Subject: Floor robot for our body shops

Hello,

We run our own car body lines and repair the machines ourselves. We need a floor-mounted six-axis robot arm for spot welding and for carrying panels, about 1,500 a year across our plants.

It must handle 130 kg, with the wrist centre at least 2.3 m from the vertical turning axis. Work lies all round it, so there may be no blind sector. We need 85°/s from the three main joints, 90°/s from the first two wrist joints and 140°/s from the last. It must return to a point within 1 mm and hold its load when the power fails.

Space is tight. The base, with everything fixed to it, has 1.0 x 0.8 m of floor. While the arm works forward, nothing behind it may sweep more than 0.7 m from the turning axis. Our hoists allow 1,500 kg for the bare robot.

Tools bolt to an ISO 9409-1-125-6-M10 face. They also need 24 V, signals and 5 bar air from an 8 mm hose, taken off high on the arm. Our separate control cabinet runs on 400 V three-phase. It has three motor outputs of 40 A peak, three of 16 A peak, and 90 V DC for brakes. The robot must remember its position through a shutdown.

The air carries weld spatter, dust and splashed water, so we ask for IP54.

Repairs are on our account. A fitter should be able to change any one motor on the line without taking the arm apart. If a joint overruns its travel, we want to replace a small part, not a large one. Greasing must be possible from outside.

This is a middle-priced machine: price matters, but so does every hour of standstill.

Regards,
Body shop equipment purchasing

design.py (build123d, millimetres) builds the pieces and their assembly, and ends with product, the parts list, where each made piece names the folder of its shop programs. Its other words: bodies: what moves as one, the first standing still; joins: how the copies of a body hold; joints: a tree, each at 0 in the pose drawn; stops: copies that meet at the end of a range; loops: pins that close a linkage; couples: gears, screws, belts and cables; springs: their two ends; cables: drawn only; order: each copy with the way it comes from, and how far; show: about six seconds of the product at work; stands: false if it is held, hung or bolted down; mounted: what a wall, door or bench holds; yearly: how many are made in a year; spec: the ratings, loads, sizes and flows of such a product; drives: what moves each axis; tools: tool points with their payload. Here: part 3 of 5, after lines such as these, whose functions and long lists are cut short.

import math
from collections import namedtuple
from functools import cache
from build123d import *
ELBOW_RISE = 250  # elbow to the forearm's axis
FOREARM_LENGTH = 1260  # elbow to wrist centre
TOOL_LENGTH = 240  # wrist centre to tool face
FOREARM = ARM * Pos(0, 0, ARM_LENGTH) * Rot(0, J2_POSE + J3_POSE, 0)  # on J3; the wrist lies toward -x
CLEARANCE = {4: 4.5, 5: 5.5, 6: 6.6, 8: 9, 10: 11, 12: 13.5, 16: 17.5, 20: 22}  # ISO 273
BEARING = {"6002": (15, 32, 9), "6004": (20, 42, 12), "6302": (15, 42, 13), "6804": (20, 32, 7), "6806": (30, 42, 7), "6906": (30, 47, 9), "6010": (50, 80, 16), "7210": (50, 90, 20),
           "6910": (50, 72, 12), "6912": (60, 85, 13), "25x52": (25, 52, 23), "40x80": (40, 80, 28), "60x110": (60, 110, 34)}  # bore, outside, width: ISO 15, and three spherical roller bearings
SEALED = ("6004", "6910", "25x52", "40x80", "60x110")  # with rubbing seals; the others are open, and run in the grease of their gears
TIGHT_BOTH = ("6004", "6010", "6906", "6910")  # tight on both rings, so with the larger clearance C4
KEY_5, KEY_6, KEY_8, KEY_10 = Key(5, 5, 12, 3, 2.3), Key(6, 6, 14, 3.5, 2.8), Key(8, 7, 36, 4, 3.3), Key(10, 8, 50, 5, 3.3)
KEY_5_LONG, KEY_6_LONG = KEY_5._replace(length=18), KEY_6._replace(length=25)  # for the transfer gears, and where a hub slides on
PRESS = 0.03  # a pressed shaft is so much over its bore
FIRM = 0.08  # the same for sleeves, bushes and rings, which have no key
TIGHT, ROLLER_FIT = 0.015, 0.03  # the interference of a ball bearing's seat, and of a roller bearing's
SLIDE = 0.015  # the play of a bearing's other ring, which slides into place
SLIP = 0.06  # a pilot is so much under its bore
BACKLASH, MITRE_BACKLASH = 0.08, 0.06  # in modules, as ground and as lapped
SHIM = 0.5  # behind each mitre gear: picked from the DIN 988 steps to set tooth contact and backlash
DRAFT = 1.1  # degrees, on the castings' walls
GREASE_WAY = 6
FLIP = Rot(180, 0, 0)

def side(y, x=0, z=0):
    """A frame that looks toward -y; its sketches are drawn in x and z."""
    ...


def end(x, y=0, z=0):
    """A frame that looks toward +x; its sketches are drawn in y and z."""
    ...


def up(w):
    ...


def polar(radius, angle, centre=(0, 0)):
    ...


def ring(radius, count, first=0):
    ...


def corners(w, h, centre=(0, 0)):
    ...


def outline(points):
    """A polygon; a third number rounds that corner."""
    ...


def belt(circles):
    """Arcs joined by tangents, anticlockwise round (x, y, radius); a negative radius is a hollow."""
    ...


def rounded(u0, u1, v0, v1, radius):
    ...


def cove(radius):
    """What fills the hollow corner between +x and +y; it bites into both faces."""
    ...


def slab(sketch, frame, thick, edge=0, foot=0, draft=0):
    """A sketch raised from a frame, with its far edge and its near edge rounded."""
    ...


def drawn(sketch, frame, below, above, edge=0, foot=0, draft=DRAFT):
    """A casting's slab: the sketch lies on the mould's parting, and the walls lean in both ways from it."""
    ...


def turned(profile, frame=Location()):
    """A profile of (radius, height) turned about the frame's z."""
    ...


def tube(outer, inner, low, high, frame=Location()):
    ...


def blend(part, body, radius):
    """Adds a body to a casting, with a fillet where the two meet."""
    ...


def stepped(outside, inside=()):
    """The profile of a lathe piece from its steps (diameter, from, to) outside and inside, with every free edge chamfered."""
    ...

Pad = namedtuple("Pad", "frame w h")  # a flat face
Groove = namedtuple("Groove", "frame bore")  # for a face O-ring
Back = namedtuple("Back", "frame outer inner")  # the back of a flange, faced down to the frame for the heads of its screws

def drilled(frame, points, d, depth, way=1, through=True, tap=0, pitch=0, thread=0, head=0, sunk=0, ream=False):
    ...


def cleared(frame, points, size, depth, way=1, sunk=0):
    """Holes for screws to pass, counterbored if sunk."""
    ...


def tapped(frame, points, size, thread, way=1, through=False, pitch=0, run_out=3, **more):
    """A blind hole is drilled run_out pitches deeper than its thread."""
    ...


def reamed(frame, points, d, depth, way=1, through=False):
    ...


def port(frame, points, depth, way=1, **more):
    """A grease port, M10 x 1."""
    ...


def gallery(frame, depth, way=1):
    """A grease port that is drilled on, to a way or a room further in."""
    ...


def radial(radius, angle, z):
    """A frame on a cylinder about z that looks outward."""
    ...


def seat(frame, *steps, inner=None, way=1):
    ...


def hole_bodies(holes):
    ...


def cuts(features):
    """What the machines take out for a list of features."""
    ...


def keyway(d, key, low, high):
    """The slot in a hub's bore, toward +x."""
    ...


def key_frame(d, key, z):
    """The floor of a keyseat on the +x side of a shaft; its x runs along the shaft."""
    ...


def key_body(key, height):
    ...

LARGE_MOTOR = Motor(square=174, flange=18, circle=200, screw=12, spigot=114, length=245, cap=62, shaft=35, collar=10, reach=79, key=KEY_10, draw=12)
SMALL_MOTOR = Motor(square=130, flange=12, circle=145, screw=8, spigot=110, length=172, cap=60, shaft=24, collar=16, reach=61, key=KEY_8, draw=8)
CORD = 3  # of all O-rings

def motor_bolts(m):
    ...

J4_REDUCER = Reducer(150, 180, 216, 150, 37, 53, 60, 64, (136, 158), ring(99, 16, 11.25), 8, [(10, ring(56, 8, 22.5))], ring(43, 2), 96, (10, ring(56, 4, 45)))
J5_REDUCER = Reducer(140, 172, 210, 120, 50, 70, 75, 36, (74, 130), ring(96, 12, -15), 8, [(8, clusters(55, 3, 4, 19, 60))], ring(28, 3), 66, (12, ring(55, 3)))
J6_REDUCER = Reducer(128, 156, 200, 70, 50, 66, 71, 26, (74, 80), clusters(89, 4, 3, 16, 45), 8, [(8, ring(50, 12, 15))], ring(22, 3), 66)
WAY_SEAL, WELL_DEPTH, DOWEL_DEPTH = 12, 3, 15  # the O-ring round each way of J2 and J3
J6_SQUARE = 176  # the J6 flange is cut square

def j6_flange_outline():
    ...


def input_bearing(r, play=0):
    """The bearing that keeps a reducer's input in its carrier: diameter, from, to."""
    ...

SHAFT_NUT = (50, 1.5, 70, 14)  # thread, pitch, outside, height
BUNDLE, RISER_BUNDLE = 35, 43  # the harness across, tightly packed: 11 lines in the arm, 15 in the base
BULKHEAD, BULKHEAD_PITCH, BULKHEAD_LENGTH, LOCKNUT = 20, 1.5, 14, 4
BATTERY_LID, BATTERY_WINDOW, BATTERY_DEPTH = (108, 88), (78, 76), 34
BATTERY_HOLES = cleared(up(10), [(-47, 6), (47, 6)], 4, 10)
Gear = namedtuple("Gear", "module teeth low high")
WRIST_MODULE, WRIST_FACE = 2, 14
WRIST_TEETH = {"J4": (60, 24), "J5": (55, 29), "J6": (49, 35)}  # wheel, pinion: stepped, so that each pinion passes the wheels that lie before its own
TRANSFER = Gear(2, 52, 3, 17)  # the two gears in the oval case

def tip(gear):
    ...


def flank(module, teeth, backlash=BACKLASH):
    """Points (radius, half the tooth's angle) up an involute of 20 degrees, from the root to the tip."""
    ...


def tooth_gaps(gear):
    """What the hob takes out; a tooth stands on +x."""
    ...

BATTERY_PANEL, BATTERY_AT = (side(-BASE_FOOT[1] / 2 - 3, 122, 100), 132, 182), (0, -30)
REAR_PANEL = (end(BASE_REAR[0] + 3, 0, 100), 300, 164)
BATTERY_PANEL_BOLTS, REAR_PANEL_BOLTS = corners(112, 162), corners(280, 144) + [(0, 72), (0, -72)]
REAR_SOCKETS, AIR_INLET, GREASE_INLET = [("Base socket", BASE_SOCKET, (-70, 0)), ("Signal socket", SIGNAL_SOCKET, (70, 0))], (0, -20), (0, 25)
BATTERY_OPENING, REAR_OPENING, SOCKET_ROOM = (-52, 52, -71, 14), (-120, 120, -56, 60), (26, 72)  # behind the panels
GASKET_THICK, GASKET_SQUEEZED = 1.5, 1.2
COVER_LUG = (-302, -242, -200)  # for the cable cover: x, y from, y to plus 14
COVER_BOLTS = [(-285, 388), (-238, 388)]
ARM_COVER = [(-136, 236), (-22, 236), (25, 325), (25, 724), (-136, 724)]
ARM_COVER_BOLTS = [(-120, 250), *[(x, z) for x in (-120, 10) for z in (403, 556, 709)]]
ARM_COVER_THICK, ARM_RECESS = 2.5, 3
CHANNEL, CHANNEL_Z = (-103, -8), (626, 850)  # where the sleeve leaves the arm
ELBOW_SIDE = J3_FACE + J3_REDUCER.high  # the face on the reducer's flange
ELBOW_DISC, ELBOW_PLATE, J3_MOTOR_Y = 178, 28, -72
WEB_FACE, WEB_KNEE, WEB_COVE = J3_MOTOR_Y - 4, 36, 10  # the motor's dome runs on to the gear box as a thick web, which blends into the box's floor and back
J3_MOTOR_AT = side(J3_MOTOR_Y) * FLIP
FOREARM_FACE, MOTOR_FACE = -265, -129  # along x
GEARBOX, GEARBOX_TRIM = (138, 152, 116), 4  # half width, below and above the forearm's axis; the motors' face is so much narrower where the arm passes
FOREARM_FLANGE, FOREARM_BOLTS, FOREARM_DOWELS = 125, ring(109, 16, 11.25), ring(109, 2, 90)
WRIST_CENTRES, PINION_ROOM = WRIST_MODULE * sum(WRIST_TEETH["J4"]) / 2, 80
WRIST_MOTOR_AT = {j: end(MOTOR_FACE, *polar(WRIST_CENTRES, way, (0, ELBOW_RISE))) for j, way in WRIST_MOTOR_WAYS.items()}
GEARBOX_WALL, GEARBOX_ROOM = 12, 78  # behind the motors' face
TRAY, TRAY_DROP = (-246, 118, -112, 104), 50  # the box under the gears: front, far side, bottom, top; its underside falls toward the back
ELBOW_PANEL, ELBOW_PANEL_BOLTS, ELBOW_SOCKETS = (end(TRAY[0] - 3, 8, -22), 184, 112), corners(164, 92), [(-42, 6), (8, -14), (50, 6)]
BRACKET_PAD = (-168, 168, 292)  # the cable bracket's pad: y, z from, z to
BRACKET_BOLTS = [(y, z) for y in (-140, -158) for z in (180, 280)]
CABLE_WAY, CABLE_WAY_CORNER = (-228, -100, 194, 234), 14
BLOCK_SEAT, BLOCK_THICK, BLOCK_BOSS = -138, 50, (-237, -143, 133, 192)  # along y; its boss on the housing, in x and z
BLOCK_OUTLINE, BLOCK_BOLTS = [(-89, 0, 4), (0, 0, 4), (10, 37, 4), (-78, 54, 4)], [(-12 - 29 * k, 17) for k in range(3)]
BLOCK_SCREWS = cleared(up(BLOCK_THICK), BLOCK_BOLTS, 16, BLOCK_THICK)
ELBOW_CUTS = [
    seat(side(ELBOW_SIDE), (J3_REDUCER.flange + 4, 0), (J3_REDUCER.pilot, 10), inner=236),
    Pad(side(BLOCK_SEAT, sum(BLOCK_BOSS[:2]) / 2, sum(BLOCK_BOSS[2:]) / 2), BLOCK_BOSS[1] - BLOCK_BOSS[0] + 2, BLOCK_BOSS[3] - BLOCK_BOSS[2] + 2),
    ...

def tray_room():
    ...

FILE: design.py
@cache
def elbow_casting():
    half, below, above = GEARBOX
    front, far, bottom, top = TRAY
    way_front, way_floor, way_low, way_high = CABLE_WAY
    axis = end(0, 0, ELBOW_RISE)
    with BuildPart() as part:
        # the disc on the reducer, with its web up to the gears and the dome for the motor
        add(drawn(belt([(0, 0, ELBOW_DISC), (-150, way_low - 17, 16), (front + 18, way_low - 17, 16), (front + 18, bottom + 18, 16)]), side(ELBOW_SIDE), ELBOW_PLATE, 0, foot=6))
        blend(part, drawn(belt([(0, 0, 140), (-150, way_low - 32, 22), (-180, way_low - 32, 22), (-180, bottom + 33, 22)]), side(ELBOW_SIDE), WEB_FACE - ELBOW_SIDE, 0, foot=12, draft=6), 5)
        add(slab(rounded(-88, 88, -88, 88, 14), J3_MOTOR_AT * up(-6), 6, draft=DRAFT))
        # the tray
        add(slab(outline([(front, bottom, 14), (-20, bottom - TRAY_DROP), (-20, bottom - 26), (MOTOR_FACE - 8, bottom + 30), (MOTOR_FACE - 8, top), (front, top)]), side(ELBOW_SIDE + 4), ELBOW_SIDE + 4 - far, edge=6))
        for z in (-70, 70):
            blend(part, slab(rounded(-240, -142, z - 15, z + 15, 6), side(far - 1), -6), 2)
        blend(part, slab(rounded(-ELBOW_PANEL[1] / 2 - 3, ELBOW_PANEL[1] / 2 + 3, -ELBOW_PANEL[2] / 2 - 3, ELBOW_PANEL[2] / 2 + 3, 8), ELBOW_PANEL[0], 6), 2)
        # the gear box, its motor face and the flange for the forearm
        add(slab(rounded(GEARBOX_TRIM - half, half, -below, above, 22), axis * up(MOTOR_FACE), -24, edge=5))
        add(slab(rounded(6 - half, half - 6, 2 - below, above - 6, 34), axis * up(MOTOR_FACE - 20), -76, edge=16))
        blend(part, turned([(0, FOREARM_FACE), (FOREARM_FLANGE, FOREARM_FACE), (FOREARM_FLANGE, FOREARM_FACE + 32, 5), (104, FOREARM_FACE + 36), (104, FOREARM_FACE + 50), (0, FOREARM_FACE + 50)], axis), 3)
        add(slab(rounded(BRACKET_PAD[0], -90, *BRACKET_PAD[1:], 8), end(FOREARM_FACE), 22))
        # the haunch from the web to that flange, and the stop block's boss
        haunch = [(front, top - 10), (front + 56, top - 10), (front + 56, way_low), (FOREARM_FACE + 3, way_low), (FOREARM_FACE + 3, BRACKET_PAD[1] - 8, 10), (front, top + 16, 40)]
        add(slab(outline(haunch), side(ELBOW_SIDE), ELBOW_SIDE - WEB_FACE, edge=6))
        add(slab(rounded(*BLOCK_BOSS, 10), side(BLOCK_SEAT), BLOCK_SEAT - ELBOW_SIDE - 4))
        # inside: the rooms for the reducer's gears, the wheels and pinions, and the tray's hollow
        add(turned([(0, -1), (120, -1), (118, J3_MOTOR_Y - ELBOW_SIDE - 26, 8), (0, J3_MOTOR_Y - ELBOW_SIDE - 26)], side(ELBOW_SIDE) * FLIP), mode=Mode.SUBTRACT)
        add([turned([(0, -38), (14, -38, 3), (16, -20), (0, -20)], J3_MOTOR_AT * Pos(*p)) for p in motor_bolts(LARGE_MOTOR)])
        add(tube(134, 0, FOREARM_FACE - 1, MOTOR_FACE - GEARBOX_WALL, axis), mode=Mode.SUBTRACT)
        add(slab(rounded(20 - half, half - 20, 16 - below, above - 20, 24), axis * up(MOTOR_FACE - 28), 28 - GEARBOX_ROOM, edge=6), mode=Mode.SUBTRACT)
        for frame in WRIST_MOTOR_AT.values():
            add(tube(PINION_ROOM, 0, -30, 1, frame), mode=Mode.SUBTRACT)
        add(slab(rounded(10 - half, way_floor + GEARBOX_WALL, top, way_high + GEARBOX_WALL, 8), end(MOTOR_FACE - 20), 16 - GEARBOX_ROOM))  # the trough's wall, solid behind the stop block
        trough = outline([(way_front, -half - 20), (MOTOR_FACE + 20, -half - 20), (MOTOR_FACE + 20, way_floor), (way_front, way_floor, 40)])
        add(slab(trough, up(way_low), way_high - way_low, edge=CABLE_WAY_CORNER, foot=CABLE_WAY_CORNER), mode=Mode.SUBTRACT)
        add(tray_room(), mode=Mode.SUBTRACT)
        knee = ELBOW_RISE - below - WEB_KNEE
        add(slab(cove(WEB_KNEE), end(MOTOR_FACE, WEB_FACE, knee + WEB_KNEE) * Rot(0, 0, -90), front + 6 - MOTOR_FACE))
        add(slab(cove(WEB_COVE), Pos(MOTOR_FACE, WEB_FACE, knee), 100) - tube(2 * WEB_KNEE, 0, -WEB_KNEE, WEB_KNEE, end(MOTOR_FACE, WEB_FACE + WEB_KNEE, knee)))
        add(slab(rounded(-68, 68, -36, 36, 10), ELBOW_PANEL[0], 20), mode=Mode.SUBTRACT)
    return part.part


def make_elbow_housing():
    with BuildPart() as part:
        add(elbow_casting())
        add(cuts(ELBOW_CUTS), mode=Mode.SUBTRACT)
    return part.part


def make_stop_block():
    with BuildPart() as part:
        extrude(outline(BLOCK_OUTLINE), BLOCK_THICK)
        add(cuts([BLOCK_SCREWS]), mode=Mode.SUBTRACT)
    return part.part


# ---------------------------------------------------------------- forearm: z runs from the J4 reducer back to the elbow housing
J4_FACE = 265  # the reducer's output face, from the wrist centre
J4_AT = end(J4_FACE)
TUBE_FRONT = J4_FACE + J4_REDUCER.high
TUBE_LENGTH = FOREARM_LENGTH + FOREARM_FACE - TUBE_FRONT
TUBE_RADIUS, TUBE_WALL, TUBE_FLANGE = 68, 10, 20
TUBE_BOSSES = (195, 350, 520)
TUBE_SCREWS = cleared(up(TUBE_LENGTH - TUBE_FLANGE), FOREARM_BOLTS, 12, TUBE_FLANGE, way=-1)
TUBE_BACK_FACE = Back(TUBE_SCREWS.frame, 2 * FOREARM_FLANGE, 191)
TUBE_PORT = gallery(radial(88, 0, 48), 24)  # J4's inlet: a drilled way leads on to the reducer
J4_BEARING_Z, J4_FLOAT, TUBE_GROOVE = 9, 0.5, Groove(up(TUBE_LENGTH), J4_REDUCER.seals[1])  # the rear bearing locates the J4 shaft, the front one floats
SHAFT_SEAL, TUBE_BORE = (50, 72, 8), 62  # behind each bearing, it keeps the grease out of the tube
SEAL_FLOOR = BEARING["6010"][2] + SHAFT_SEAL[2] + 1
TUBE_CUTS = [
    seat(Location(), (J4_REDUCER.flange + 6, 0), (J4_REDUCER.pilot, J4_BEARING_Z), (BEARING["6010"][1] + SLIDE, J4_BEARING_Z + BEARING["6010"][2] + J4_FLOAT), (SHAFT_SEAL[1], J4_BEARING_Z + SEAL_FLOOR), inner=TUBE_BORE, way=-1),
    seat(up(TUBE_LENGTH), (2 * FOREARM_FLANGE + 4, 0), (BEARING["6010"][1] - TIGHT, BEARING["6010"][2]), (SHAFT_SEAL[1], SEAL_FLOOR), inner=TUBE_BORE),
    drilled(up(J4_BEARING_Z), [(68, 0)], GREASE_WAY, TUBE_PORT.frame.position.Z - J4_BEARING_Z, way=-1, through=False),
    tapped(Location(), J4_REDUCER.bolts, 8, 17, way=-1),
    TUBE_GROOVE,
    TUBE_BACK_FACE,
    TUBE_SCREWS,
    reamed(up(TUBE_LENGTH), FOREARM_DOWELS, 10, TUBE_FLANGE, through=True),
    *[tapped(Pos(0, TUBE_RADIUS + 16, z) * Rot(-90, 0, 0), [(0, 0)], 10, 13) for z in TUBE_BOSSES],
    TUBE_PORT,
]


@cache
def forearm_casting():
    r, back = TUBE_RADIUS, TUBE_LENGTH
    outside = [(109, 0), (109, 24, 4), (92, 29, 10), (r + 4, 58, 30), (r + 3, 90, 3), (r + 7, 96, 4), (r + 7, 108, 4), (r, 116, 6),
               (r, back - 100, 6), (r + 7, back - 92, 4), (r + 7, back - 80, 4), (r + 4, back - 74, 3), (r + 6, back - 50, 30), (90, back - TUBE_FLANGE - 6, 6), (FOREARM_FLANGE, back - TUBE_FLANGE - 1.5), (FOREARM_FLANGE, back)]
    bore = TUBE_BORE / 2
    inside = [(bore, back), (bore, back - 30), (r - TUBE_WALL + 2, back - 34, 12), (r - TUBE_WALL, back - 110), (r - TUBE_WALL, 120), (r - TUBE_WALL + 1, 43, 12), (bore, 39), (bore, 0)]
    with BuildPart() as part:
        add(turned(outside + inside, Rot(0, 0, -90)))
        for z in TUBE_BOSSES:
            blend(part, turned([(0, r - 6), (19, r - 6), (14, r + 16, 3), (0, r + 16)], up(z) * Rot(-90, 0, 0)), 8)
        for way in (1, -1):
            blend(part, slab(rounded(-26, 26, 180, 565, 5), end(way * (r - 8)), way * 9, edge=2), 5)
        blend(part, turned([(0, -22), (14, -22), (12, 0, 2), (0, 0)], TUBE_PORT.frame), 5)
    return part.part


def make_forearm():
    with BuildPart() as part:
        add(forearm_casting())
        add(cuts(TUBE_CUTS), mode=Mode.SUBTRACT)
    return part.part


# ---------------------------------------------------------------- wrist gearing in the elbow housing: z = 0 is the motors' face, the forearm lies toward -z
PLANES = {"J6": -30, "J5": -46, "J4": -62}  # the front face of each wheel
WHEEL = {j: Gear(WRIST_MODULE, WRIST_TEETH[j][0], z, z + WRIST_FACE) for j, z in PLANES.items()}
SHAFT_AXIS = FOREARM * end(MOTOR_FACE, 0, ELBOW_RISE)
WRIST_Z = -FOREARM_LENGTH - MOTOR_FACE  # the wrist centre
Shaft = namedtuple("Shaft", "d wall front back keys body seats over")  # body: its diameter between the seats (from, to), which are so much over for the bearings: k5
J4_FRONT_SEAT, J4_REAR_SEAT = WRIST_Z + TUBE_FRONT + J4_BEARING_Z, FOREARM_FACE - MOTOR_FACE - BEARING["6010"][2]
SHAFTS = {"J4": Shaft(50, 6, WRIST_Z + 290, -92, ((KEY_6_LONG, WRIST_Z + 306), (KEY_6, -114)), 49.95, ((J4_FRONT_SEAT - 1, J4_FRONT_SEAT + BEARING["6010"][2] + 1), (J4_REAR_SEAT - 1, -92)), TIGHT),
          "J5": Shaft(35, 6, WRIST_Z + 176, -48, ((KEY_6_LONG, WRIST_Z + 194), (KEY_6, -65)), 35, (), 0),
          "J6": Shaft(20, 0, WRIST_Z + 50, -5, ((KEY_6_LONG, WRIST_Z + 66), (KEY_6, -24)), 19.95, ((-45, -5),), 0.01)}
WHEEL_BORE = {j: shaft.d + shaft.over - PRESS for j, shaft in SHAFTS.items()}
SHAFT_CHAMFER, BORE_CHAMFER = 1.5, 2  # together they gather the shafts' ends, which sag 3 at most, as the wrist slides on
STACK_END = -GEARBOX_WALL - 0.5  # the J6 wheel's end, where its tail bearing stands; that floats in the housing's wall
J5_JOURNAL = BEARING["6910"][0] + TIGHT
WHEEL_PROFILE = {
    "J4": stepped([(62, FOREARM_FACE - MOTOR_FACE, -88), (86, -88, -62), (tip(WHEEL["J4"]), -62, -48)], [(WHEEL_BORE["J4"], FOREARM_FACE - MOTOR_FACE, SHAFTS["J4"].back), (42, SHAFTS["J4"].back, -88), (56, -88, -62), (66, -62, -60), (BEARING["6910"][1] - TIGHT, -60, -48)]),
    "J5": stepped([(J5_JOURNAL, -82, -48), (56, -48, -46), (tip(WHEEL["J5"]), -46, -32)], [(WHEEL_BORE["J5"], -82, SHAFTS["J5"].back), (30, SHAFTS["J5"].back, -44), (BEARING["6004"][1] - TIGHT, -44, -32)]),
    "J6": stepped([(26, -32, -30), (tip(WHEEL["J6"]), -30, -16), (24, -16, STACK_END)], [(WHEEL_BORE["J6"], -32, STACK_END)]),
}
PINION = {j: Gear(WRIST_MODULE, WRIST_TEETH[j][1], z, z + WRIST_FACE) for j, z in PLANES.items()}
PINION_HUB, PINION_ENDS = 40, (PLANES["J4"], -SMALL_MOTOR.collar)
PINION_PROFILE = {j: stepped([step for step in ((PINION_HUB, PINION_ENDS[0], g.low), (tip(g), g.low, g.high), (PINION_HUB, g.high, PINION_ENDS[1])) if step[1] < step[2]], [(SMALL_MOTOR.shaft, *PINION_ENDS)])
                  for j, g in PINION.items()}


def make_wheel(joint):
    with BuildPart() as part:
        add(turned(WHEEL_PROFILE[joint]))
        add([*tooth_gaps(WHEEL[joint]), keyway(SHAFTS[joint].d, KEY_6, -140, 0)], mode=Mode.SUBTRACT)
    return part.part


def make_j4_wheel():
    return make_wheel("J4")


def make_j5_wheel():
    return make_wheel("J5")


def make_j6_wheel():
    return make_wheel("J6")


def make_pinion(joint):
    with BuildPart() as part:
        add(turned(PINION_PROFILE[joint]))
        add([*tooth_gaps(PINION[joint]), keyway(SMALL_MOTOR.shaft, KEY_8, *PINION_ENDS)], mode=Mode.SUBTRACT)
    return part.part


def make_end_pinion():
    return make_pinion("J4")


def make_middle_pinion():
    return make_pinion("J5")


def make_j6_pinion():
    return make_pinion("J6")


def shaft_steps(shaft):
    """Diameter, from, to."""
    levels = sorted({shaft.front, *(z for pair in shaft.seats for z in pair), shaft.back})
    return [(shaft.d + shaft.over if pair in shaft.seats else shaft.body, *pair) for pair in zip(levels, levels[1:])]


def make_shaft(shaft):
    with BuildPart() as part:
        for d, low, high in shaft_steps(shaft):
            add(tube(d, shaft.wall and shaft.d - 2 * shaft.wall, low, high))
        chamfer([face.outer_wire().edge() for face in (part.faces().sort_by(Axis.Z)[k] for k in (0, -1))], SHAFT_CHAMFER)
        add([key_body(key, key.h).moved(key_frame(shaft.d, key, z)) for key, z in shaft.keys], mode=Mode.SUBTRACT)
    return part.part


def make_j4_shaft():
    return make_shaft(SHAFTS["J4"])


def make_j5_shaft():
    return make_shaft(SHAFTS["J5"])


def make_j6_shaft():
    return make_shaft(SHAFTS["J6"])


# ================================================================ wrist: origin on the wrist centre
@cache
def make_j4_input():
    """The hollow input of the J4 reducer, in the reducer's frame."""
    shaft = SHAFTS["J4"]
    start, (d, low, high) = shaft.front - WRIST_Z - J4_FACE, input_bearing(J4_REDUCER)
    with BuildPart() as part:
        add(turned(stepped([(J4_REDUCER.bore - 0.2, 6, J4_REDUCER.top)], [(44, 6, start - 1), (shaft.body + SLIP, start - 1, J4_REDUCER.top)])))
        add(tube(d, shaft.d + 8, low, high))
        add(keyway(shaft.d, KEY_6, start - 1, J4_REDUCER.top), mode=Mode.SUBTRACT)
    return part.part


NECK_FACE, NECK_FLANGE, NECK_RADIUS, NECK_PILOT = 233, 16, 94, 140
NECK_BOLTS = ring(84, 20, 9)
ADAPTER_LENGTH, ADAPTER_PILOT = J4_FACE - NECK_FACE, 4
ADAPTER = stepped([(NECK_PILOT - SLIP, -ADAPTER_PILOT, 0), (2 * NECK_RADIUS, 0, ADAPTER_LENGTH + 3)], [(60, -ADAPTER_PILOT, ADAPTER_LENGTH), (J4_REDUCER.carrier, ADAPTER_LENGTH, ADAPTER_LENGTH + 3)])
WRIST_GROOVE = Groove(FLIP, 144)
ADAPTER_DOWELS = reamed(up(-ADAPTER_PILOT), J4_REDUCER.dowels[1], J4_REDUCER.dowels[0], ADAPTER_LENGTH + ADAPTER_PILOT, way=-1, through=True)
ADAPTER_PORT = gallery(radial(NECK_RADIUS, 0, ADAPTER_LENGTH / 2), NECK_RADIUS - 28)  # J4's outlet
ADAPTER_CUTS = [cleared(up(-ADAPTER_PILOT), J4_REDUCER.output[0][1], 10, ADAPTER_LENGTH + ADAPTER_PILOT, way=-1, sunk=14), tapped(Location(), NECK_BOLTS, 8, 18, way=-1), WRIST_GROOVE,
                ADAPTER_DOWELS, ADAPTER_PORT]


def make_j4_adapter():
    with BuildPart() as part:
        add(turned(ADAPTER))
        add(cuts(ADAPTER_CUTS), mode=Mode.SUBTRACT)
    return part.part


J5_FACE = 126  # the reducer's output face, along y
J5_AT = side(J5_FACE)
DISC_FACE, DISC_THICK = J5_FACE - J5_REDUCER.high, 20
HUB_FACE, SLEEVE_START, SLEEVE_END = -62, -42, -96  # along y
SLEEVE_D = (50, BEARING["6912"][0])
# The J5 pinion runs in two angular contact bearings, back to back and 90 apart, 78 behind its teeth. A nut draws their inner rings onto a spacer that is ground
# with the outer one for 500 N of preload, and a retainer clamps the outer rings on the neck's shoulder
PINION_BEARINGS = (100, 190)  # where each begins
SPACER_FROM, PINION_STACK = (z + BEARING["7210"][2] for z in PINION_BEARINGS)
PINION_END, RETAINER_FACE, RETAINER_D, RETAINER_THICK, RETAINER_BOLTS = PINION_STACK + SHAFT_NUT[3] + 2, PINION_STACK + 4, 118, 6, ring(53, 6)
NECK_SCREWS = cleared(end(NECK_FACE - NECK_FLANGE), NECK_BOLTS, 8, NECK_FLANGE, way=-1)
NECK_BACK_FACE = Back(NECK_SCREWS.frame, 2 * NECK_RADIUS, 152)
NECK_PORT = port(side(0) * radial(57, 240, 10), [(0, 0)], 16)  # J5's inlet
NECK_CUTS = [
    seat(side(DISC_FACE), (J5_REDUCER.flange + 4, 0), (J5_REDUCER.pilot, 7), inner=84, way=-1),
    seat(side(HUB_FACE), (96, 0), (SLEEVE_D[0], SLEEVE_START - HUB_FACE)),
    seat(end(NECK_FACE), (2 * NECK_RADIUS + 4, 0), (NECK_PILOT, 6), (RETAINER_D + 2, NECK_FACE - RETAINER_FACE), inner=84),
    seat(end(RETAINER_FACE), (BEARING["7210"][1] - TIGHT, RETAINER_FACE - PINION_BEARINGS[0]), inner=80),
    tapped(end(RETAINER_FACE), RETAINER_BOLTS, 5, 12),
    tapped(side(DISC_FACE), J5_REDUCER.bolts[:2], 8, DISC_THICK + 3, way=-1),  # over the neck
    tapped(side(DISC_FACE), J5_REDUCER.bolts[2:], 8, DISC_THICK + 3, way=-1, through=True),
    reamed(side(DISC_FACE), [polar(96, 90)], 10, DISC_THICK + 3, way=-1, through=True),  # for the pin of the zeroing fixture
    drilled(side(0) * radial(57, 120, 28), [(0, along) for along in (-10, 0, 10)], 4, 7, through=False),
    NECK_BACK_FACE,
    NECK_SCREWS,
    NECK_PORT,
]


@cache
def neck_casting():
    back, under = NECK_FACE - NECK_FLANGE, DISC_FACE - DISC_THICK
    with BuildPart() as part:
        add(turned([(0, 0), (49, 0), (50, 72, 300), (55, 130), (61, 194, 40), (71, back - 5, 4), (NECK_RADIUS, back - 1.5), (NECK_RADIUS, NECK_FACE), (0, NECK_FACE)], end(0)))
        blend(part, turned([(0, HUB_FACE), (45, HUB_FACE), (46, -54, 4), (55, -44, 12), (57, 18, 20), (76, under - 4, 12), (J5_REDUCER.flange / 2, under, 3), (J5_REDUCER.flange / 2, DISC_FACE), (0, DISC_FACE)], side(0) * FLIP), 8)
        for way in (1, -1):  # the pads that stop the tilting case
            blend(part, slab(rounded(158, 204, -22, 22, 5), up(way * 48), way * 15, edge=2, draft=DRAFT), 5)
        for frame in (Location(), FLIP):  # the flat bands that run from the pads to the hub
            loft([frame * end(x) * outline([(-42, 24), (42, 24), (19, top), (-19, top)]) for x, top in ((24, 48), (160, 58))], ruled=True)
        add(drawn(outline([(-50, -34), (-56, -34), (-62, 14, 30), (-80, under + 1), (-50, under + 1)]), Location(), 4, 4))  # the rib on the hub's nose
        # inside
        add(turned([(0, SLEEVE_START), (36, SLEEVE_START, 6), (42, -34, 6), (42, DISC_FACE + 1), (0, DISC_FACE + 1)], side(0) * FLIP), mode=Mode.SUBTRACT)
        add(tube(80, 0, 0, NECK_FACE + 1, end(0)), mode=Mode.SUBTRACT)
    return part.part


def make_wrist_neck():
    with BuildPart() as part:
        add(neck_casting())
        add(cuts(NECK_CUTS), mode=Mode.SUBTRACT)
    return part.part


BEARING_SPACER = stepped([(BEARING["7210"][1] - 0.1, SPACER_FROM, PINION_BEARINGS[1])], [(82, SPACER_FROM, PINION_BEARINGS[1])])
PINION_SPACER = stepped([(60, SPACER_FROM, PINION_BEARINGS[1])], [(BEARING["7210"][0] + 0.2, SPACER_FROM, PINION_BEARINGS[1])])
RETAINER = stepped([(BEARING["7210"][1] - 0.2, PINION_STACK, RETAINER_FACE), (RETAINER_D, RETAINER_FACE, RETAINER_FACE + RETAINER_THICK)], [(80, PINION_STACK, RETAINER_FACE + RETAINER_THICK)])
RETAINER_CUTS = [cleared(up(RETAINER_FACE + RETAINER_THICK), RETAINER_BOLTS, 5, RETAINER_THICK)]


def make_bearing_spacer():
    with BuildPart() as part:
        add(turned(BEARING_SPACER))
    return part.part


def make_pinion_spacer():
    with BuildPart() as part:
        add(turned(PINION_SPACER))
    return part.part


def make_bearing_retainer():
    with BuildPart() as part:
        add(turned(RETAINER))
        add(cuts(RETAINER_CUTS), mode=Mode.SUBTRACT)
    return part.part


# ---------------------------------------------------------------- mitre gears, sold as lapped pairs: apex on the origin, back toward +z
Mitre = namedtuple("Mitre", "module teeth face")
J5_MITRE, J6_MITRE = Mitre(3, 24, 12), Mitre(2, 22, 10)
J5_STUB, J5_MITRE_BACK, CROSS_D, MITRE_BACK = 22, 50, BEARING["6002"][0], -SLEEVE_START
J6_PINION_BEARINGS = {"6906": 33, "6806": 89}  # inside the J5 pinion; the first locates, the second slides
J6_PINION_END = J6_PINION_BEARINGS["6806"] + BEARING["6806"][2]
J6_HUB_END = SHAFTS["J5"].front - WRIST_Z - 2  # the hub runs on to just short of the J5 shaft, and steadies the slender J6 shaft from there
CROSS_SEAT, CROSS_BORE = CROSS_D + 0.01, CROSS_D - 0.02  # the cross shafts are k5 for their bearings, their mitre gears P7


def mitre_body(mitre, hub):
    """Teeth on their root cone; hub: the profile from the heel's root on, back to the axis."""
    cone = mitre.module * mitre.teeth / math.sqrt(2)
    toe, points = 1 - mitre.face / cone, flank(mitre.module, mitre.teeth * math.sqrt(2), MITRE_BACKLASH)
    spot = lambda r, angle: Vector(*polar(r, angle)).rotate(Axis.Y, 45) + Vector(0, 0, cone * math.sqrt(2))
    points = [(points[0][0] - 0.5, points[0][1])] + points[1:]
    left, right = ([spot(r, way * half) for r, half in points] for way in (1, -1))
    heel = Wire([Edge.make_spline(left), Edge.make_line(left[-1], right[-1]), Edge.make_spline(right[::-1]), Edge.make_line(right[0], left[0])])
    root = spot(points[0][0] + 0.5, 0)
    with BuildPart() as part:
        add(turned([(0, toe * root.Z), (toe * root.X, toe * root.Z), (root.X, root.Z), (root.X - 2, root.Z + 2), (hub[0][0], root.Z + 2), *hub]))
        with PolarLocations(0, mitre.teeth):
            add(Solid.make_loft([heel.transform_geometry(Matrix([[k, 0, 0, 0], [0, k, 0, 0], [0, 0, k, 0], [0, 0, 0, 1]])) for k in (toe + 0.004, 0.996)], ruled=True))
    return part.part


def funnel(d, low, high):
    """A bore that a shaft slides into from +z."""
    r = (d + SLIP) / 2
    return turned([(0, low), (r, low), (r, high - BORE_CHAMFER), (r + BORE_CHAMFER, high), (0, high)])


def make_j5_mitre_pinion():
    back, journal, shoulder, thread = PINION_END, (BEARING["7210"][0] + TIGHT) / 2, PINION_BEARINGS[0] - SHIM, SHAFT_NUT[0] / 2
    with BuildPart() as part:
        add(mitre_body(J5_MITRE, [(29, shoulder), (journal, shoulder), (journal, PINION_STACK - 1), (thread, PINION_STACK - 1), (thread, back), (0, back)]))
        add([tube(BEARING["6906"][1] - TIGHT, 0, 0, J6_PINION_BEARINGS["6906"] + BEARING["6906"][2]), tube(BEARING["6806"][1] + SLIDE, 0, 0, J6_PINION_END + 1),
             funnel(SHAFTS["J5"].d, 0, back), keyway(SHAFTS["J5"].d, KEY_6, SHAFTS["J5"].front - WRIST_Z, back)], mode=Mode.SUBTRACT)
    return part.part


def make_j5_mitre_gear():
    back = J5_MITRE_BACK - SHIM
    with BuildPart() as part:
        add(mitre_body(J5_MITRE, [(22, back), (0, back)]))
        add([tube(J5_STUB, 0, 0, back), keyway(J5_STUB, KEY_6, 0, back)], mode=Mode.SUBTRACT)
    return part.part


def make_j6_mitre_pinion():
    start, journal, shoulder = SHAFTS["J6"].front - WRIST_Z - 1, (BEARING["6906"][0] + TIGHT) / 2, J6_PINION_BEARINGS["6906"] - SHIM
    with BuildPart() as part:
        add(mitre_body(J6_MITRE, [(17, shoulder), (journal, shoulder), (journal, J6_PINION_END), (journal - 0.2, J6_PINION_END + 1), (journal - 0.2, J6_HUB_END), (0, J6_HUB_END)]))
        add([funnel(SHAFTS["J6"].body, start, J6_HUB_END), keyway(SHAFTS["J6"].d, KEY_6, start, J6_HUB_END)], mode=Mode.SUBTRACT)
    return part.part


@cache
def make_j6_mitre_gear():
    back = MITRE_BACK - SHIM
    with BuildPart() as part:
        add(mitre_body(J6_MITRE, [(14, back - 2), (11, back - 2), (11, back), (0, back)]))
        add([tube(CROSS_BORE, 0, 0, back), keyway(CROSS_D, KEY_5, 0, back)], mode=Mode.SUBTRACT)
    return part.part


def make_input_shaft(reducer, d, key, collar, key_z, start, face):
    """The input shaft of a wrist reducer, in its mitre gear's frame; face: how far the output face lies from the apex."""
    bearing, low, high = input_bearing(reducer)
    with BuildPart() as part:
        add(turned(stepped([(d + PRESS, start, collar), (reducer.bore - 0.2, collar, face - 12)])))
        add(tube(bearing, 0, face - high, face - low))
        add(key_body(key, key.h).moved(key_frame(d, key, key_z)), mode=Mode.SUBTRACT)
    return part.part


# ---------------------------------------------------------------- J6 drive through the tilting case
TRANSFER_CENTRES = TRANSFER.module * TRANSFER.teeth
SLEEVE_BEARINGS = {"6302": -SLEEVE_START, "6002": -SLEEVE_END - BEARING["6002"][2]}  # each is pressed on the shaft, and slides in the sleeve up to a shoulder
CROSS_COLLAR = (SLEEVE_BEARINGS["6302"] + BEARING["6302"][2], SLEEVE_BEARINGS["6002"])
SLEEVE_SEATS, SLEEVE_CLOSES = (SLEEVE_D[0] + FIRM, SLEEVE_D[1] - SLIDE), 0.045  # its inner bore closes so much as it is pressed in
PIVOT_SLEEVE = stepped([(SLEEVE_SEATS[0], -SLEEVE_START, -HUB_FACE), (SLEEVE_SEATS[1], -HUB_FACE, -SLEEVE_END)],
                       [(BEARING["6302"][1] + SLIDE + SLEEVE_CLOSES, -SLEEVE_START, CROSS_COLLAR[0]), (36, CROSS_COLLAR[0], CROSS_COLLAR[0] + 3), (27, CROSS_COLLAR[0] + 3, CROSS_COLLAR[1] - 0.1),
                        (BEARING["6002"][1] + SLIDE, CROSS_COLLAR[1] - 0.1, -SLEEVE_END)])
TRANSFER_LENGTH, TRANSFER_BORE = 22, CROSS_SEAT - 0.02
TRANSFER_TOP = TRANSFER_LENGTH - SLEEVE_END
CROSS_ENDS, CROSS_KEYS = (18, TRANSFER_TOP - 0.5), ((KEY_5, 30), (KEY_5_LONG, TRANSFER_LENGTH / 2 - 0.5 - SLEEVE_END))
CROSS_SHAFT = stepped([(CROSS_SEAT, CROSS_ENDS[0], CROSS_COLLAR[0]), (19, *CROSS_COLLAR), (CROSS_SEAT, CROSS_COLLAR[1], CROSS_ENDS[1])])
CROSS_CUTS = [tapped(up(CROSS_ENDS[1]), [(0, 0)], 5, 12)]
TRANSFER_PROFILE = stepped([(21, 0, TRANSFER.low), (tip(TRANSFER), TRANSFER.low, TRANSFER.high), (28, TRANSFER.high, TRANSFER_LENGTH)], [(TRANSFER_BORE, 0, TRANSFER_LENGTH)])


@cache
def make_pivot_sleeve():
    with BuildPart() as part:
        add(turned(PIVOT_SLEEVE))
    return part.part


@cache
def make_cross_shaft():
    with BuildPart() as part:
        add(turned(CROSS_SHAFT))
        add([key_body(key, key.h).moved(key_frame(CROSS_D, key, z)) for key, z in CROSS_KEYS] + cuts(CROSS_CUTS), mode=Mode.SUBTRACT)
    return part.part


@cache
def make_transfer_gear():
    with BuildPart() as part:
        add(turned(TRANSFER_PROFILE))
        add([*tooth_gaps(TRANSFER), keyway(CROSS_D, KEY_5, 0, TRANSFER_LENGTH)], mode=Mode.SUBTRACT)
    return part.part


J6_FACE = 22 - TOOL_LENGTH  # the reducer's output face, along x
J6_AT = end(J6_FACE)
CASE_FLANGE, CASE_FLANGE_THICK = J6_FACE + J6_REDUCER.high, 18
CASE_FACE, CASE_UNDER, CASE_BOSS, COVER_THICK = -115, -90, -68, 17  # along y
OVAL = [(0, 0, 68), (-TRANSFER_CENTRES - 14, 18, 50), (-TRANSFER_CENTRES - 14, -18, 50)]
OVAL_BOLTS = [(x, way * z) for x, z in ((42, 44), (-TRANSFER_CENTRES / 2, 57), (-TRANSFER_CENTRES - 42, 45)) for way in (1, -1)]
POST, POST_FACE = (-116, 70, 72), J5_FACE - 3  # its inner x, where it begins along y, half its width
POST_ROW = -134  # along x, in the middle of the post
POST_BOLTS = [(POST_ROW, z) for z in (-56, -22, 0, 22, 56)]
POST_DOWELS, WRIST_DOWEL = [(POST_ROW, z) for z in (39, -39)], (12, 24)  # two spring pins between the screws take J5's torque
CASE_PORT = port(side(0, -TRANSFER_CENTRES) * radial(32.5, 270, 0), [(0, 0)], 8)  # J6's inlet, in the tower
CASE_SEAL = (SLEEVE_D[1], 75, 8)

CASE_CUTS = [
    Pad(side(CASE_FACE, -TRANSFER_CENTRES / 2 + 2), 244, 140),
    seat(side(SLEEVE_END), (BEARING["6912"][1] - TIGHT, BEARING["6912"][2]), (CASE_SEAL[1], BEARING["6912"][2] + CASE_SEAL[2] + 1), inner=64),
    seat(side(SLEEVE_END, -TRANSFER_CENTRES), (SLEEVE_D[1] + 0.1, HUB_FACE - SLEEVE_END), (SLEEVE_D[0], SLEEVE_START - SLEEVE_END), inner=48),
    Pad(end(CASE_FLANGE, (POST_FACE + 3 + CASE_UNDER) / 2) * FLIP, POST_FACE + 2 - CASE_UNDER, J6_SQUARE + 4),
    seat(end(CASE_FLANGE), (J6_REDUCER.pilot, 7), inner=50, way=-1),
    Pad(side(POST_FACE, (POST[0] + CASE_FLANGE) / 2) * FLIP, POST[0] - CASE_FLANGE + 4, 2 * POST[2] + 4),
    tapped(side(CASE_FACE), OVAL_BOLTS, 6, 14),
    tapped(end(CASE_FLANGE), J6_REDUCER.bolts, 8, 16, way=-1),
    tapped(side(POST_FACE), POST_BOLTS, 10, 20, way=-1),
    reamed(side(POST_FACE), POST_DOWELS, WRIST_DOWEL[0], DOWEL_DEPTH, way=-1),
    CASE_PORT,
]


def gear_room():
    with BuildSketch() as sketch:
        with Locations((0, 0), (-TRANSFER_CENTRES, 0)):
            Circle(tip(TRANSFER) / 2 + 1.5)
        fillet([v for v in sketch.vertices() if abs(v.Y) > 1], 20)
    return sketch.sketch


def ridged(x0, x1, y0, y1):
    """Gives a wall of the case its draft; the mould parts in the plane of J5 and J6."""
    return drawn(rounded(x0, x1, y0, y1, 7), Location(), J6_SQUARE, J6_SQUARE)


@cache
def tilt_casting():
    tower = side(0, -TRANSFER_CENTRES)
    with BuildPart() as part:
        add(slab(belt(OVAL), side(CASE_FACE), CASE_FACE - CASE_UNDER, edge=5) & ridged(OVAL[1][0] - OVAL[1][2] + 0.1, 100, CASE_FACE - 10, CASE_UNDER - 0.1))
        add(turned([(0, CASE_BOSS + 2), (32, CASE_BOSS + 2), (50, CASE_BOSS - 1, 3), (52.5, CASE_UNDER + 4), (57, CASE_UNDER - 2), (0, CASE_UNDER - 2)], side(0) * FLIP))
        add(slab(j6_flange_outline(), end(CASE_FLANGE), CASE_FLANGE_THICK, edge=3) & ridged(CASE_FLANGE - 10, CASE_FLANGE + CASE_FLANGE_THICK - 0.1, 0.1 - J6_SQUARE / 2, J6_SQUARE / 2 - 0.1))
        add(drawn(outline([(CASE_FLANGE + 1, CASE_UNDER - 4), (CASE_FLANGE + 40, CASE_UNDER - 4), (CASE_FLANGE + CASE_FLANGE_THICK - 2, CASE_UNDER + 30), (CASE_FLANGE + 1, CASE_UNDER + 30)]), Location(), 58, 58))
        add(slab(rounded(CASE_FLANGE, POST[0], -POST[2], POST[2], 8), side(POST_FACE), POST_FACE - POST[1], edge=6) & ridged(CASE_FLANGE - 10, POST[0] - 0.1, POST[1] + 0.1, POST_FACE + 10))
        # the tower round the second cross shaft and its mitre pair
        add(turned([(0, CASE_UNDER - 2), (38, CASE_UNDER - 2), (37, -56, 10), (33, -40, 10), (32, 29, 18), (0, 32)], tower * FLIP))
        add(turned([(0, CASE_FLANGE + 10), (44, CASE_FLANGE + 10), (31, -TRANSFER_CENTRES - 14), (30, -TRANSFER_CENTRES), (0, -TRANSFER_CENTRES)], end(0)))
        # inside
        add(slab(gear_room(), side(SLEEVE_END), 30), mode=Mode.SUBTRACT)
        add(tube(64, 0, 0, 42, side(CASE_BOSS + 3)), mode=Mode.SUBTRACT)
        add(turned([(0, SLEEVE_END - 1), (24, SLEEVE_END - 1), (24, -36), (25.5, -30), (25.5, 25.5, 10), (0, 25.5)], tower * FLIP), mode=Mode.SUBTRACT)
        add(turned([(0, CASE_FLANGE - 1), (25, CASE_FLANGE - 1), (25, -TRANSFER_CENTRES), (0, -TRANSFER_CENTRES)], end(0)), mode=Mode.SUBTRACT)
    return part.part


def make_tilting_case():
    with BuildPart() as part:
        add(tilt_casting())
        add(cuts(CASE_CUTS), mode=Mode.SUBTRACT)
    return part.part


COVER_TOP, COVER_HOLLOW = CASE_FACE - COVER_THICK, 5  # the cover is bedded in anaerobic flange sealant
COVER_PARTING = side(CASE_FACE - COVER_HOLLOW - 3)
COVER_SCREWS = cleared(side(COVER_TOP), OVAL_BOLTS, 6, COVER_THICK, sunk=6.5)
COVER_PORTS = port(side(COVER_TOP), [(0, 35), (0, -35), (-TRANSFER_CENTRES - 32, 0)], COVER_THICK - COVER_HOLLOW, head=18, sunk=3)
COVER_CUTS = [Pad(side(CASE_FACE, -TRANSFER_CENTRES / 2 + 2) * FLIP, 244, 140), COVER_SCREWS, COVER_PORTS,
              drilled(COVER_PARTING, [(0, 0), (-TRANSFER_CENTRES, 0)], 12, 2.5, way=-1, through=False)]  # room for the heads of the gears' screws


@cache
def cover_casting():
    with BuildPart() as part:
        add(drawn(belt(OVAL), COVER_PARTING, COVER_HOLLOW + 3, COVER_THICK - COVER_HOLLOW - 3, edge=8))
        add(slab(gear_room(), side(CASE_FACE), COVER_HOLLOW, edge=2, draft=DRAFT), mode=Mode.SUBTRACT)
        add([turned([(0, 0), (19, 0), (18, COVER_HOLLOW + 1), (11, COVER_HOLLOW + 3), (0, COVER_HOLLOW + 3)], side(CASE_FACE, x)) for x in (0, -TRANSFER_CENTRES)], mode=Mode.SUBTRACT)  # over the gears' hubs
        add(slab(rounded(-TRANSFER_CENTRES / 2 - 8, -TRANSFER_CENTRES / 2 + 8, -41, 41, 4), side(COVER_TOP + 1), 2, draft=-10), mode=Mode.SUBTRACT)
    return part.part


def make_oval_cover():
    with BuildPart() as part:
        add(cover_casting())
        add(cuts(COVER_CUTS), mode=Mode.SUBTRACT)
    return part.part


WRIST_PLATE_TOP = J5_FACE + 20
WRIST_PLATE_SCREWS = cleared(side(WRIST_PLATE_TOP), J5_REDUCER.output[0][1], 8, WRIST_PLATE_TOP - J5_FACE, way=-1, sunk=8.5)
POST_SCREWS = cleared(side(WRIST_PLATE_TOP), POST_BOLTS, 10, WRIST_PLATE_TOP - POST_FACE, way=-1, sunk=10.5)
WRIST_PLATE_PORT = port(side(WRIST_PLATE_TOP), [(0, 0)], WRIST_PLATE_TOP - J5_FACE, way=-1)
WRIST_PLATE_DOWELS = [reamed(side(face), points, WRIST_DOWEL[0], WRIST_DOWEL[1] / 2 + 1) for face, points in ((J5_FACE, J5_REDUCER.dowels[1]), (POST_FACE, POST_DOWELS))]
WRIST_PLATE_CUTS = [Pad(side(POST_FACE, -32), 248, 184), seat(side(POST_FACE), (J5_REDUCER.carrier, J5_FACE - POST_FACE), inner=0), *WRIST_PLATE_DOWELS, WRIST_PLATE_SCREWS, POST_SCREWS, WRIST_PLATE_PORT]


@cache
def wrist_plate_casting():
    with BuildPart() as part:
        add(drawn(belt([(0, 0, 88), (CASE_FLANGE + 12, POST[2] - 10, 13), (CASE_FLANGE + 12, 10 - POST[2], 13)]), side(POST_FACE), WRIST_PLATE_TOP - POST_FACE, 0, foot=6))
    return part.part


def make_wrist_plate():
    with BuildPart() as part:
        add(wrist_plate_casting())
        add(cuts(WRIST_PLATE_CUTS), mode=Mode.SUBTRACT)
    return part.part


# ---------------------------------------------------------------- tool flange, ISO 9409-1-125-6-M10: z = 0 is the tool face
TOOL_AT = end(-TOOL_LENGTH) * FLIP
TOOL_THICK, TOOL_BOLTS, TOOL_DOWEL = TOOL_LENGTH + J6_FACE, ring(62.5, 6), [polar(62.5, 30)]
FLANGE_CAP = (30, 8)  # it shuts the J6 reducer's grease in
TOOL_RECESS = (80, 8)  # H7
TOOL_FLANGE = stepped([(160, -TOOL_THICK - 3, 0)], [(J6_REDUCER.carrier, -TOOL_THICK - 3, -TOOL_THICK), (FLANGE_CAP[0], -TOOL_THICK, -TOOL_RECESS[1]), (TOOL_RECESS[0], -TOOL_RECESS[1], 0)])
FLANGE_PORT = gallery(radial(80, 90, -15), 53)  # J6's outlet
TOOL_FLANGE_CUTS = [cleared(Location(), J6_REDUCER.output[0][1], 8, TOOL_THICK, sunk=9), tapped(Location(), TOOL_BOLTS, 10, 13), reamed(Location(), TOOL_DOWEL, 10, 12),
                    FLANGE_PORT, drilled(up(-TOOL_THICK), [(0, 29)], GREASE_WAY, 7, way=-1, through=False)]


def make_tool_flange():
    with BuildPart() as part:
        add(turned(TOOL_FLANGE))
        add(cuts(TOOL_FLANGE_CUTS), mode=Mode.SUBTRACT)
    return part.part


TOOL_PLATE = (180, 20, 12)  # square, thickness, corner radius. Steel: 9.5 are left under the screws' heads, for 48 kN each and 2700 N m by friction
TOOL_PLATE_CUTS = [cleared(up(TOOL_PLATE[1]), TOOL_BOLTS, 10, TOOL_PLATE[1], sunk=10.5), reamed(up(TOOL_PLATE[1]), [*TOOL_DOWEL, polar(62.5, 210)], 10, TOOL_PLATE[1], through=True),  # the second is the tool's
                   tapped(up(TOOL_PLATE[1]), corners(148, 148), 12, TOOL_PLATE[1], through=True), seat(up(TOOL_PLATE[1]), (TOOL_RECESS[0], TOOL_PLATE[1]))]
RING_SEATS = (TOOL_RECESS[0] - SLIDE, TOOL_RECESS[0] + FIRM)
CENTRING_RING = stepped([(RING_SEATS[0], 1 - TOOL_RECESS[1], 0), (RING_SEATS[1], 0, TOOL_PLATE[1] - TOOL_RECESS[1])], [(66, 1 - TOOL_RECESS[1], TOOL_PLATE[1] - TOOL_RECESS[1])])  # the plate's spigot


def make_centring_ring():
    with BuildPart() as part:
        add(turned(CENTRING_RING))
    return part.part


def make_tool_plate():
    size, thick, radius = TOOL_PLATE
    with BuildPart() as part:
        extrude(rounded(-size / 2, size / 2, -size / 2, size / 2, radius), thick)
        add(cuts(TOOL_PLATE_CUTS), mode=Mode.SUBTRACT)
    return part.part


# ================================================================ sheet metal: the face that stays flat lies on z = 0
# outline: anticlockwise, to where the bends begin; flanges: (the outline's edge, length of the flat beyond the bend), folded toward +z
Sheet = namedtuple("Sheet", "thick outline flanges holes windows taps")


def holes_of(d, points):
    return [(*p, d) for p in points]


def panel(w, h, corner=3):
    return [(u - math.copysign(a, u), v - math.copysign(b, v)) for k, (u, v) in enumerate(corners(w, h)) for a, b in ((0, corner), (corner, 0))[:: 1 - 2 * (k % 2)]]


def moved(points, by):
    return [(u + by[0], v + by[1]) for u, v in points]


def flipped(points):
    return [(u, -v) for u, v in points]


PANEL_THICK = 4
ARM_COVER_SHEET = Sheet(ARM_COVER_THICK, [*ARM_COVER[:4], (CHANNEL[1], ARM_COVER[3][1]), (CHANNEL[1], CHANNEL_Z[0]), (CHANNEL[0], CHANNEL_Z[0]), (CHANNEL[0], ARM_COVER[4][1]), ARM_COVER[4]],
                        [], holes_of(CLEARANCE[6], ARM_COVER_BOLTS), [], [])
BATTERY_SHEET = Sheet(PANEL_THICK, panel(*BATTERY_PANEL[1:]), [], holes_of(CLEARANCE[6], BATTERY_PANEL_BOLTS), [corners(*BATTERY_WINDOW, BATTERY_AT)],
                      [tapped(up(PANEL_THICK), moved(BATTERY_HOLES.points, BATTERY_AT), 4, PANEL_THICK, through=True)])
REAR_SHEET = Sheet(PANEL_THICK, panel(*REAR_PANEL[1:]), [], holes_of(CLEARANCE[6], REAR_PANEL_BOLTS) + holes_of(BULKHEAD + 0.5, [AIR_INLET, GREASE_INLET]), [corners(*s.window, at) for _, s, at in REAR_SOCKETS],
                   [tapped(up(PANEL_THICK), [p for _, s, at in REAR_SOCKETS for p in moved(s.bolts, at)], 4, PANEL_THICK, through=True)])
ELBOW_SHEET = Sheet(PANEL_THICK, panel(*ELBOW_PANEL[1:]), [], holes_of(CLEARANCE[6], ELBOW_PANEL_BOLTS) + holes_of(BULKHEAD + 0.5, flipped(ELBOW_SOCKETS)), [], [])
GASKET_HALF = [(REAR_OPENING[1], REAR_OPENING[2]), (REAR_OPENING[1], REAR_OPENING[3])]
GASKET_NOTCH = [(REAR_SOCKETS[1][2][0] + way * SOCKET_ROOM[0], v) for way, v in ((1, REAR_OPENING[3]), (1, SOCKET_ROOM[1]), (-1, SOCKET_ROOM[1]), (-1, REAR_OPENING[3]))]
GASKET_SIDE = [(u, REAR_OPENING[2] if v < SOCKET_ROOM[1] else -v) for u, v in GASKET_NOTCH[::-1]] + GASKET_HALF + GASKET_NOTCH
REAR_GASKET = Sheet(GASKET_THICK, REAR_SHEET.outline, [], holes_of(CLEARANCE[6], REAR_PANEL_BOLTS), [GASKET_SIDE + [(-u, v) for u, v in GASKET_SIDE[::-1]]], [])
BATTERY_GASKET = Sheet(GASKET_THICK, BATTERY_SHEET.outline, [], BATTERY_SHEET.holes, [[(BATTERY_OPENING[a], BATTERY_OPENING[b]) for a, b in ((0, 2), (1, 2), (1, 3), (0, 3))]], [])
CABLE_COVER_AT = side(COVER_LUG[1] - 2) * FLIP
CABLE_COVER_CLAMP = [(-365, 504), (-331, 536)]
CABLE_COVER_SHEET = Sheet(2, flipped([(-229, 374), (-411, 374), (-411, 506), (-409, 511), (-378, 546), (-373, 548), (-320, 548), (-229, 465)]),
                          [(1, 138), (3, 138)], holes_of(CLEARANCE[6], flipped(COVER_BOLTS)) + holes_of(9, flipped(CABLE_COVER_CLAMP)), [], [])
BRACKET_AT = end(FOREARM_FACE - 3)
BRACKET_Y, BRACKET_DEPTH, BRACKET_WINDOW, BRACKET_CORNER = -238, 92, (5, 74, 22, 104), 6
BRACKET_SHEET = Sheet(3, [(-130, BRACKET_PAD[1]), (-130, BRACKET_PAD[2]), (BRACKET_Y, BRACKET_PAD[2]), (BRACKET_Y, BRACKET_PAD[1])], [(2, BRACKET_DEPTH)],
                      holes_of(CLEARANCE[6], BRACKET_BOLTS + [(BRACKET_Y + 12, z) for z in (180, 280)]), [], [])
CLAMP_BOLTS = [(BRACKET_DEPTH - 10, along) for along in (10, 114)]  # out from the bend, along it
BRACKET_FLANGE_HOLES = holes_of(CLEARANCE[8], CLAMP_BOLTS) + holes_of(4, [(BRACKET_DEPTH - 10, 32 + 12 * k) for k in range(6)])
SLEEVE_ACROSS, CLAMP_THICK, CLAMP_CENTRE = 62, 16, (sum(BRACKET_WINDOW[:2]) / 2, sum(BRACKET_WINDOW[2:]) / 2)
CLAMP_HOLES = tapped(Location(), CLAMP_BOLTS, 8, CLAMP_THICK, way=-1, through=True)


def flange_frame(sheet, edge):
    """On that edge of the outline: x out from it, y along it."""
    a, b = (Vector(*sheet.outline[(edge + k) % len(sheet.outline)]) for k in (0, 1))
    return Location(Plane(a, (b - a).cross(Vector(0, 0, 1)), (0, 0, 1))), (b - a).length


def sheet_body(sheet):
    t = sheet.thick  # also the inner radius of the bends
    with BuildPart() as part:
        with BuildSketch():
            add(outline(sheet.outline))
            for u, v, d in sheet.holes:
                with Locations((u, v)):
                    Circle(d / 2, mode=Mode.SUBTRACT)
            for window in sheet.windows:
                add(outline(window), mode=Mode.SUBTRACT)
        extrude(amount=t)
        for edge, length in sheet.flanges:
            frame, width = flange_frame(sheet, edge)
            with BuildSketch(Plane(frame * side(0))):
                with BuildLine():
                    RadiusArc((0, 0), (2 * t, 2 * t), -2 * t)
                    Polyline((2 * t, 2 * t), (2 * t, 2 * t + length), (t, 2 * t + length), (t, 2 * t))
                    RadiusArc((t, 2 * t), (0, t), t)
                    Line((0, t), (0, 0))
                make_face()
            extrude(amount=width, dir=Plane(frame).y_dir)
        if sheet.taps:
            add(cuts(sheet.taps), mode=Mode.SUBTRACT)
    return part.part


def make_arm_cover():
    return sheet_body(ARM_COVER_SHEET)


def make_battery_panel():
    return sheet_body(BATTERY_SHEET)


def make_connector_panel():
    return sheet_body(REAR_SHEET)


def make_battery_gasket():
    return sheet_body(BATTERY_GASKET)


def make_connector_gasket():
    return sheet_body(REAR_GASKET)


def make_elbow_panel():
    return sheet_body(ELBOW_SHEET)


def make_cable_cover():
    return sheet_body(CABLE_COVER_SHEET)


BRACKET_FLANGE = flange_frame(BRACKET_SHEET, 2)[0] * Location(Plane((2 * BRACKET_SHEET.thick, 0, 2 * BRACKET_SHEET.thick), (0, 0, 1), (-1, 0, 0)))  # x out from the bend, y along it


def make_cable_bracket():
    t = BRACKET_SHEET.thick
    with BuildPart() as part:
        add(sheet_body(BRACKET_SHEET))
        add(slab(rounded(*BRACKET_WINDOW, BRACKET_CORNER), BRACKET_FLANGE, t), mode=Mode.SUBTRACT)
        add([tube(d, 0, 0, t, BRACKET_FLANGE * Pos(out, along)) for out, along, d in BRACKET_FLANGE_HOLES], mode=Mode.SUBTRACT)
    return part.part


def make_cable_clamp():
    """Behind the bracket's window: it grips the bundle and the sleeve's hem, and keeps them off the sheet's edges."""
    with BuildPart() as part:
        extrude(rounded(2, BRACKET_DEPTH - 1, 1, 123, 6), CLAMP_THICK)
        add([tube(BUNDLE, 0, 0, CLAMP_THICK, Pos(*CLAMP_CENTRE)), *hole_bodies(CLAMP_HOLES)], mode=Mode.SUBTRACT)
    return part.part


# ================================================================ where the standard parts go
Copy = namedtuple("Copy", "tag piece body place")
COPIES, JOINS, BOUGHT = [], [], {}


def fit(tag, piece, body, *at):
    """Lists copies of a piece that is used in several places, and gives their names."""
    first = len(places(piece)) + 1
    COPIES.extend(Copy(tag, piece, body, place) for place in at)
    return [f"{piece}-{first + k}" for k in range(len(at))]


def places(piece):
    return [c.place for c in COPIES if c.piece == piece]


def names(*tags, body=None):
    count, found = {}, []
    for c in COPIES:
        count[c.piece] = count.get(c.piece, 0) + 1
        if c.tag in tags or c.body == body:
            found.append(f"{c.piece}-{count[c.piece]}")
    return found


def mouths(place, holes):
    return [place * holes.frame * Pos(u, v, -holes.sunk) for u, v in holes.points]


def fit_screws(tag, size, length, body, place, holes):
    BOUGHT[f"Screw M{size}x{length}"] = {"bought": f"ISO4762 M{size}x{length}", "finish": "blackened steel"}
    fit(tag, f"Screw M{size}x{length}", body, *mouths(place, holes))


def fit_sheet_screws(tag, length, body, place, points, thick, way=1):
    fit_screws(tag, 6, length, body, place, cleared(up(thick * (way > 0)), points, 6, thick, way))


def fit_bearing(tag, code, place, shaft, housing):
    """shaft, housing: (body, the copy that the ring is pressed on or in; None for a sliding seat)."""
    bore, outside, width = BEARING[code]
    kind = "sealed spherical roller bearing" if "x" in code else f"deep groove ball bearing {code}{'-2RS' if code in SEALED else ' open'}"
    kind += " C4" * (code in TIGHT_BOTH)
    if code[0] == "7":
        kind = f"angular contact ball bearing {code} B, 40 degrees, for pairing"
    for part, (body, seat_copy) in (("inner", shaft), ("outer", housing)):
        BOUGHT[f"Bearing {code} {part}"] = {"bought": f"{kind}, {bore} x {outside} x {width}", "material": "bearing steel 100Cr6", "finish": "bright steel",
                                            "grams": round(0.0022 * (outside**2 - bore**2) * width)}
        JOINS.extend([name, seat_copy, "press"] for name in fit(tag, f"Bearing {code} {part}", body, place) if seat_copy)


def fit_key(tag, key, body, place):
    BOUGHT[f"Key {key.w}x{key.length}"] = {"bought": f"parallel key DIN6885 A {key.w} x {key.h} x {key.length}, steel C45", "material": "steel C45", "finish": "bright steel"}
    fit(tag, f"Key {key.w}x{key.length}", body, place)


def fit_o_ring(tag, bore, body, face):
    """In the groove under that face."""
    BOUGHT[f"O-ring {bore}"] = {"bought": f"ORING {bore}x{CORD}", "material": "rubber NBR", "finish": "black rubber"}
    fit(tag, f"O-ring {bore}", body, face * up(-0.3 * CORD))
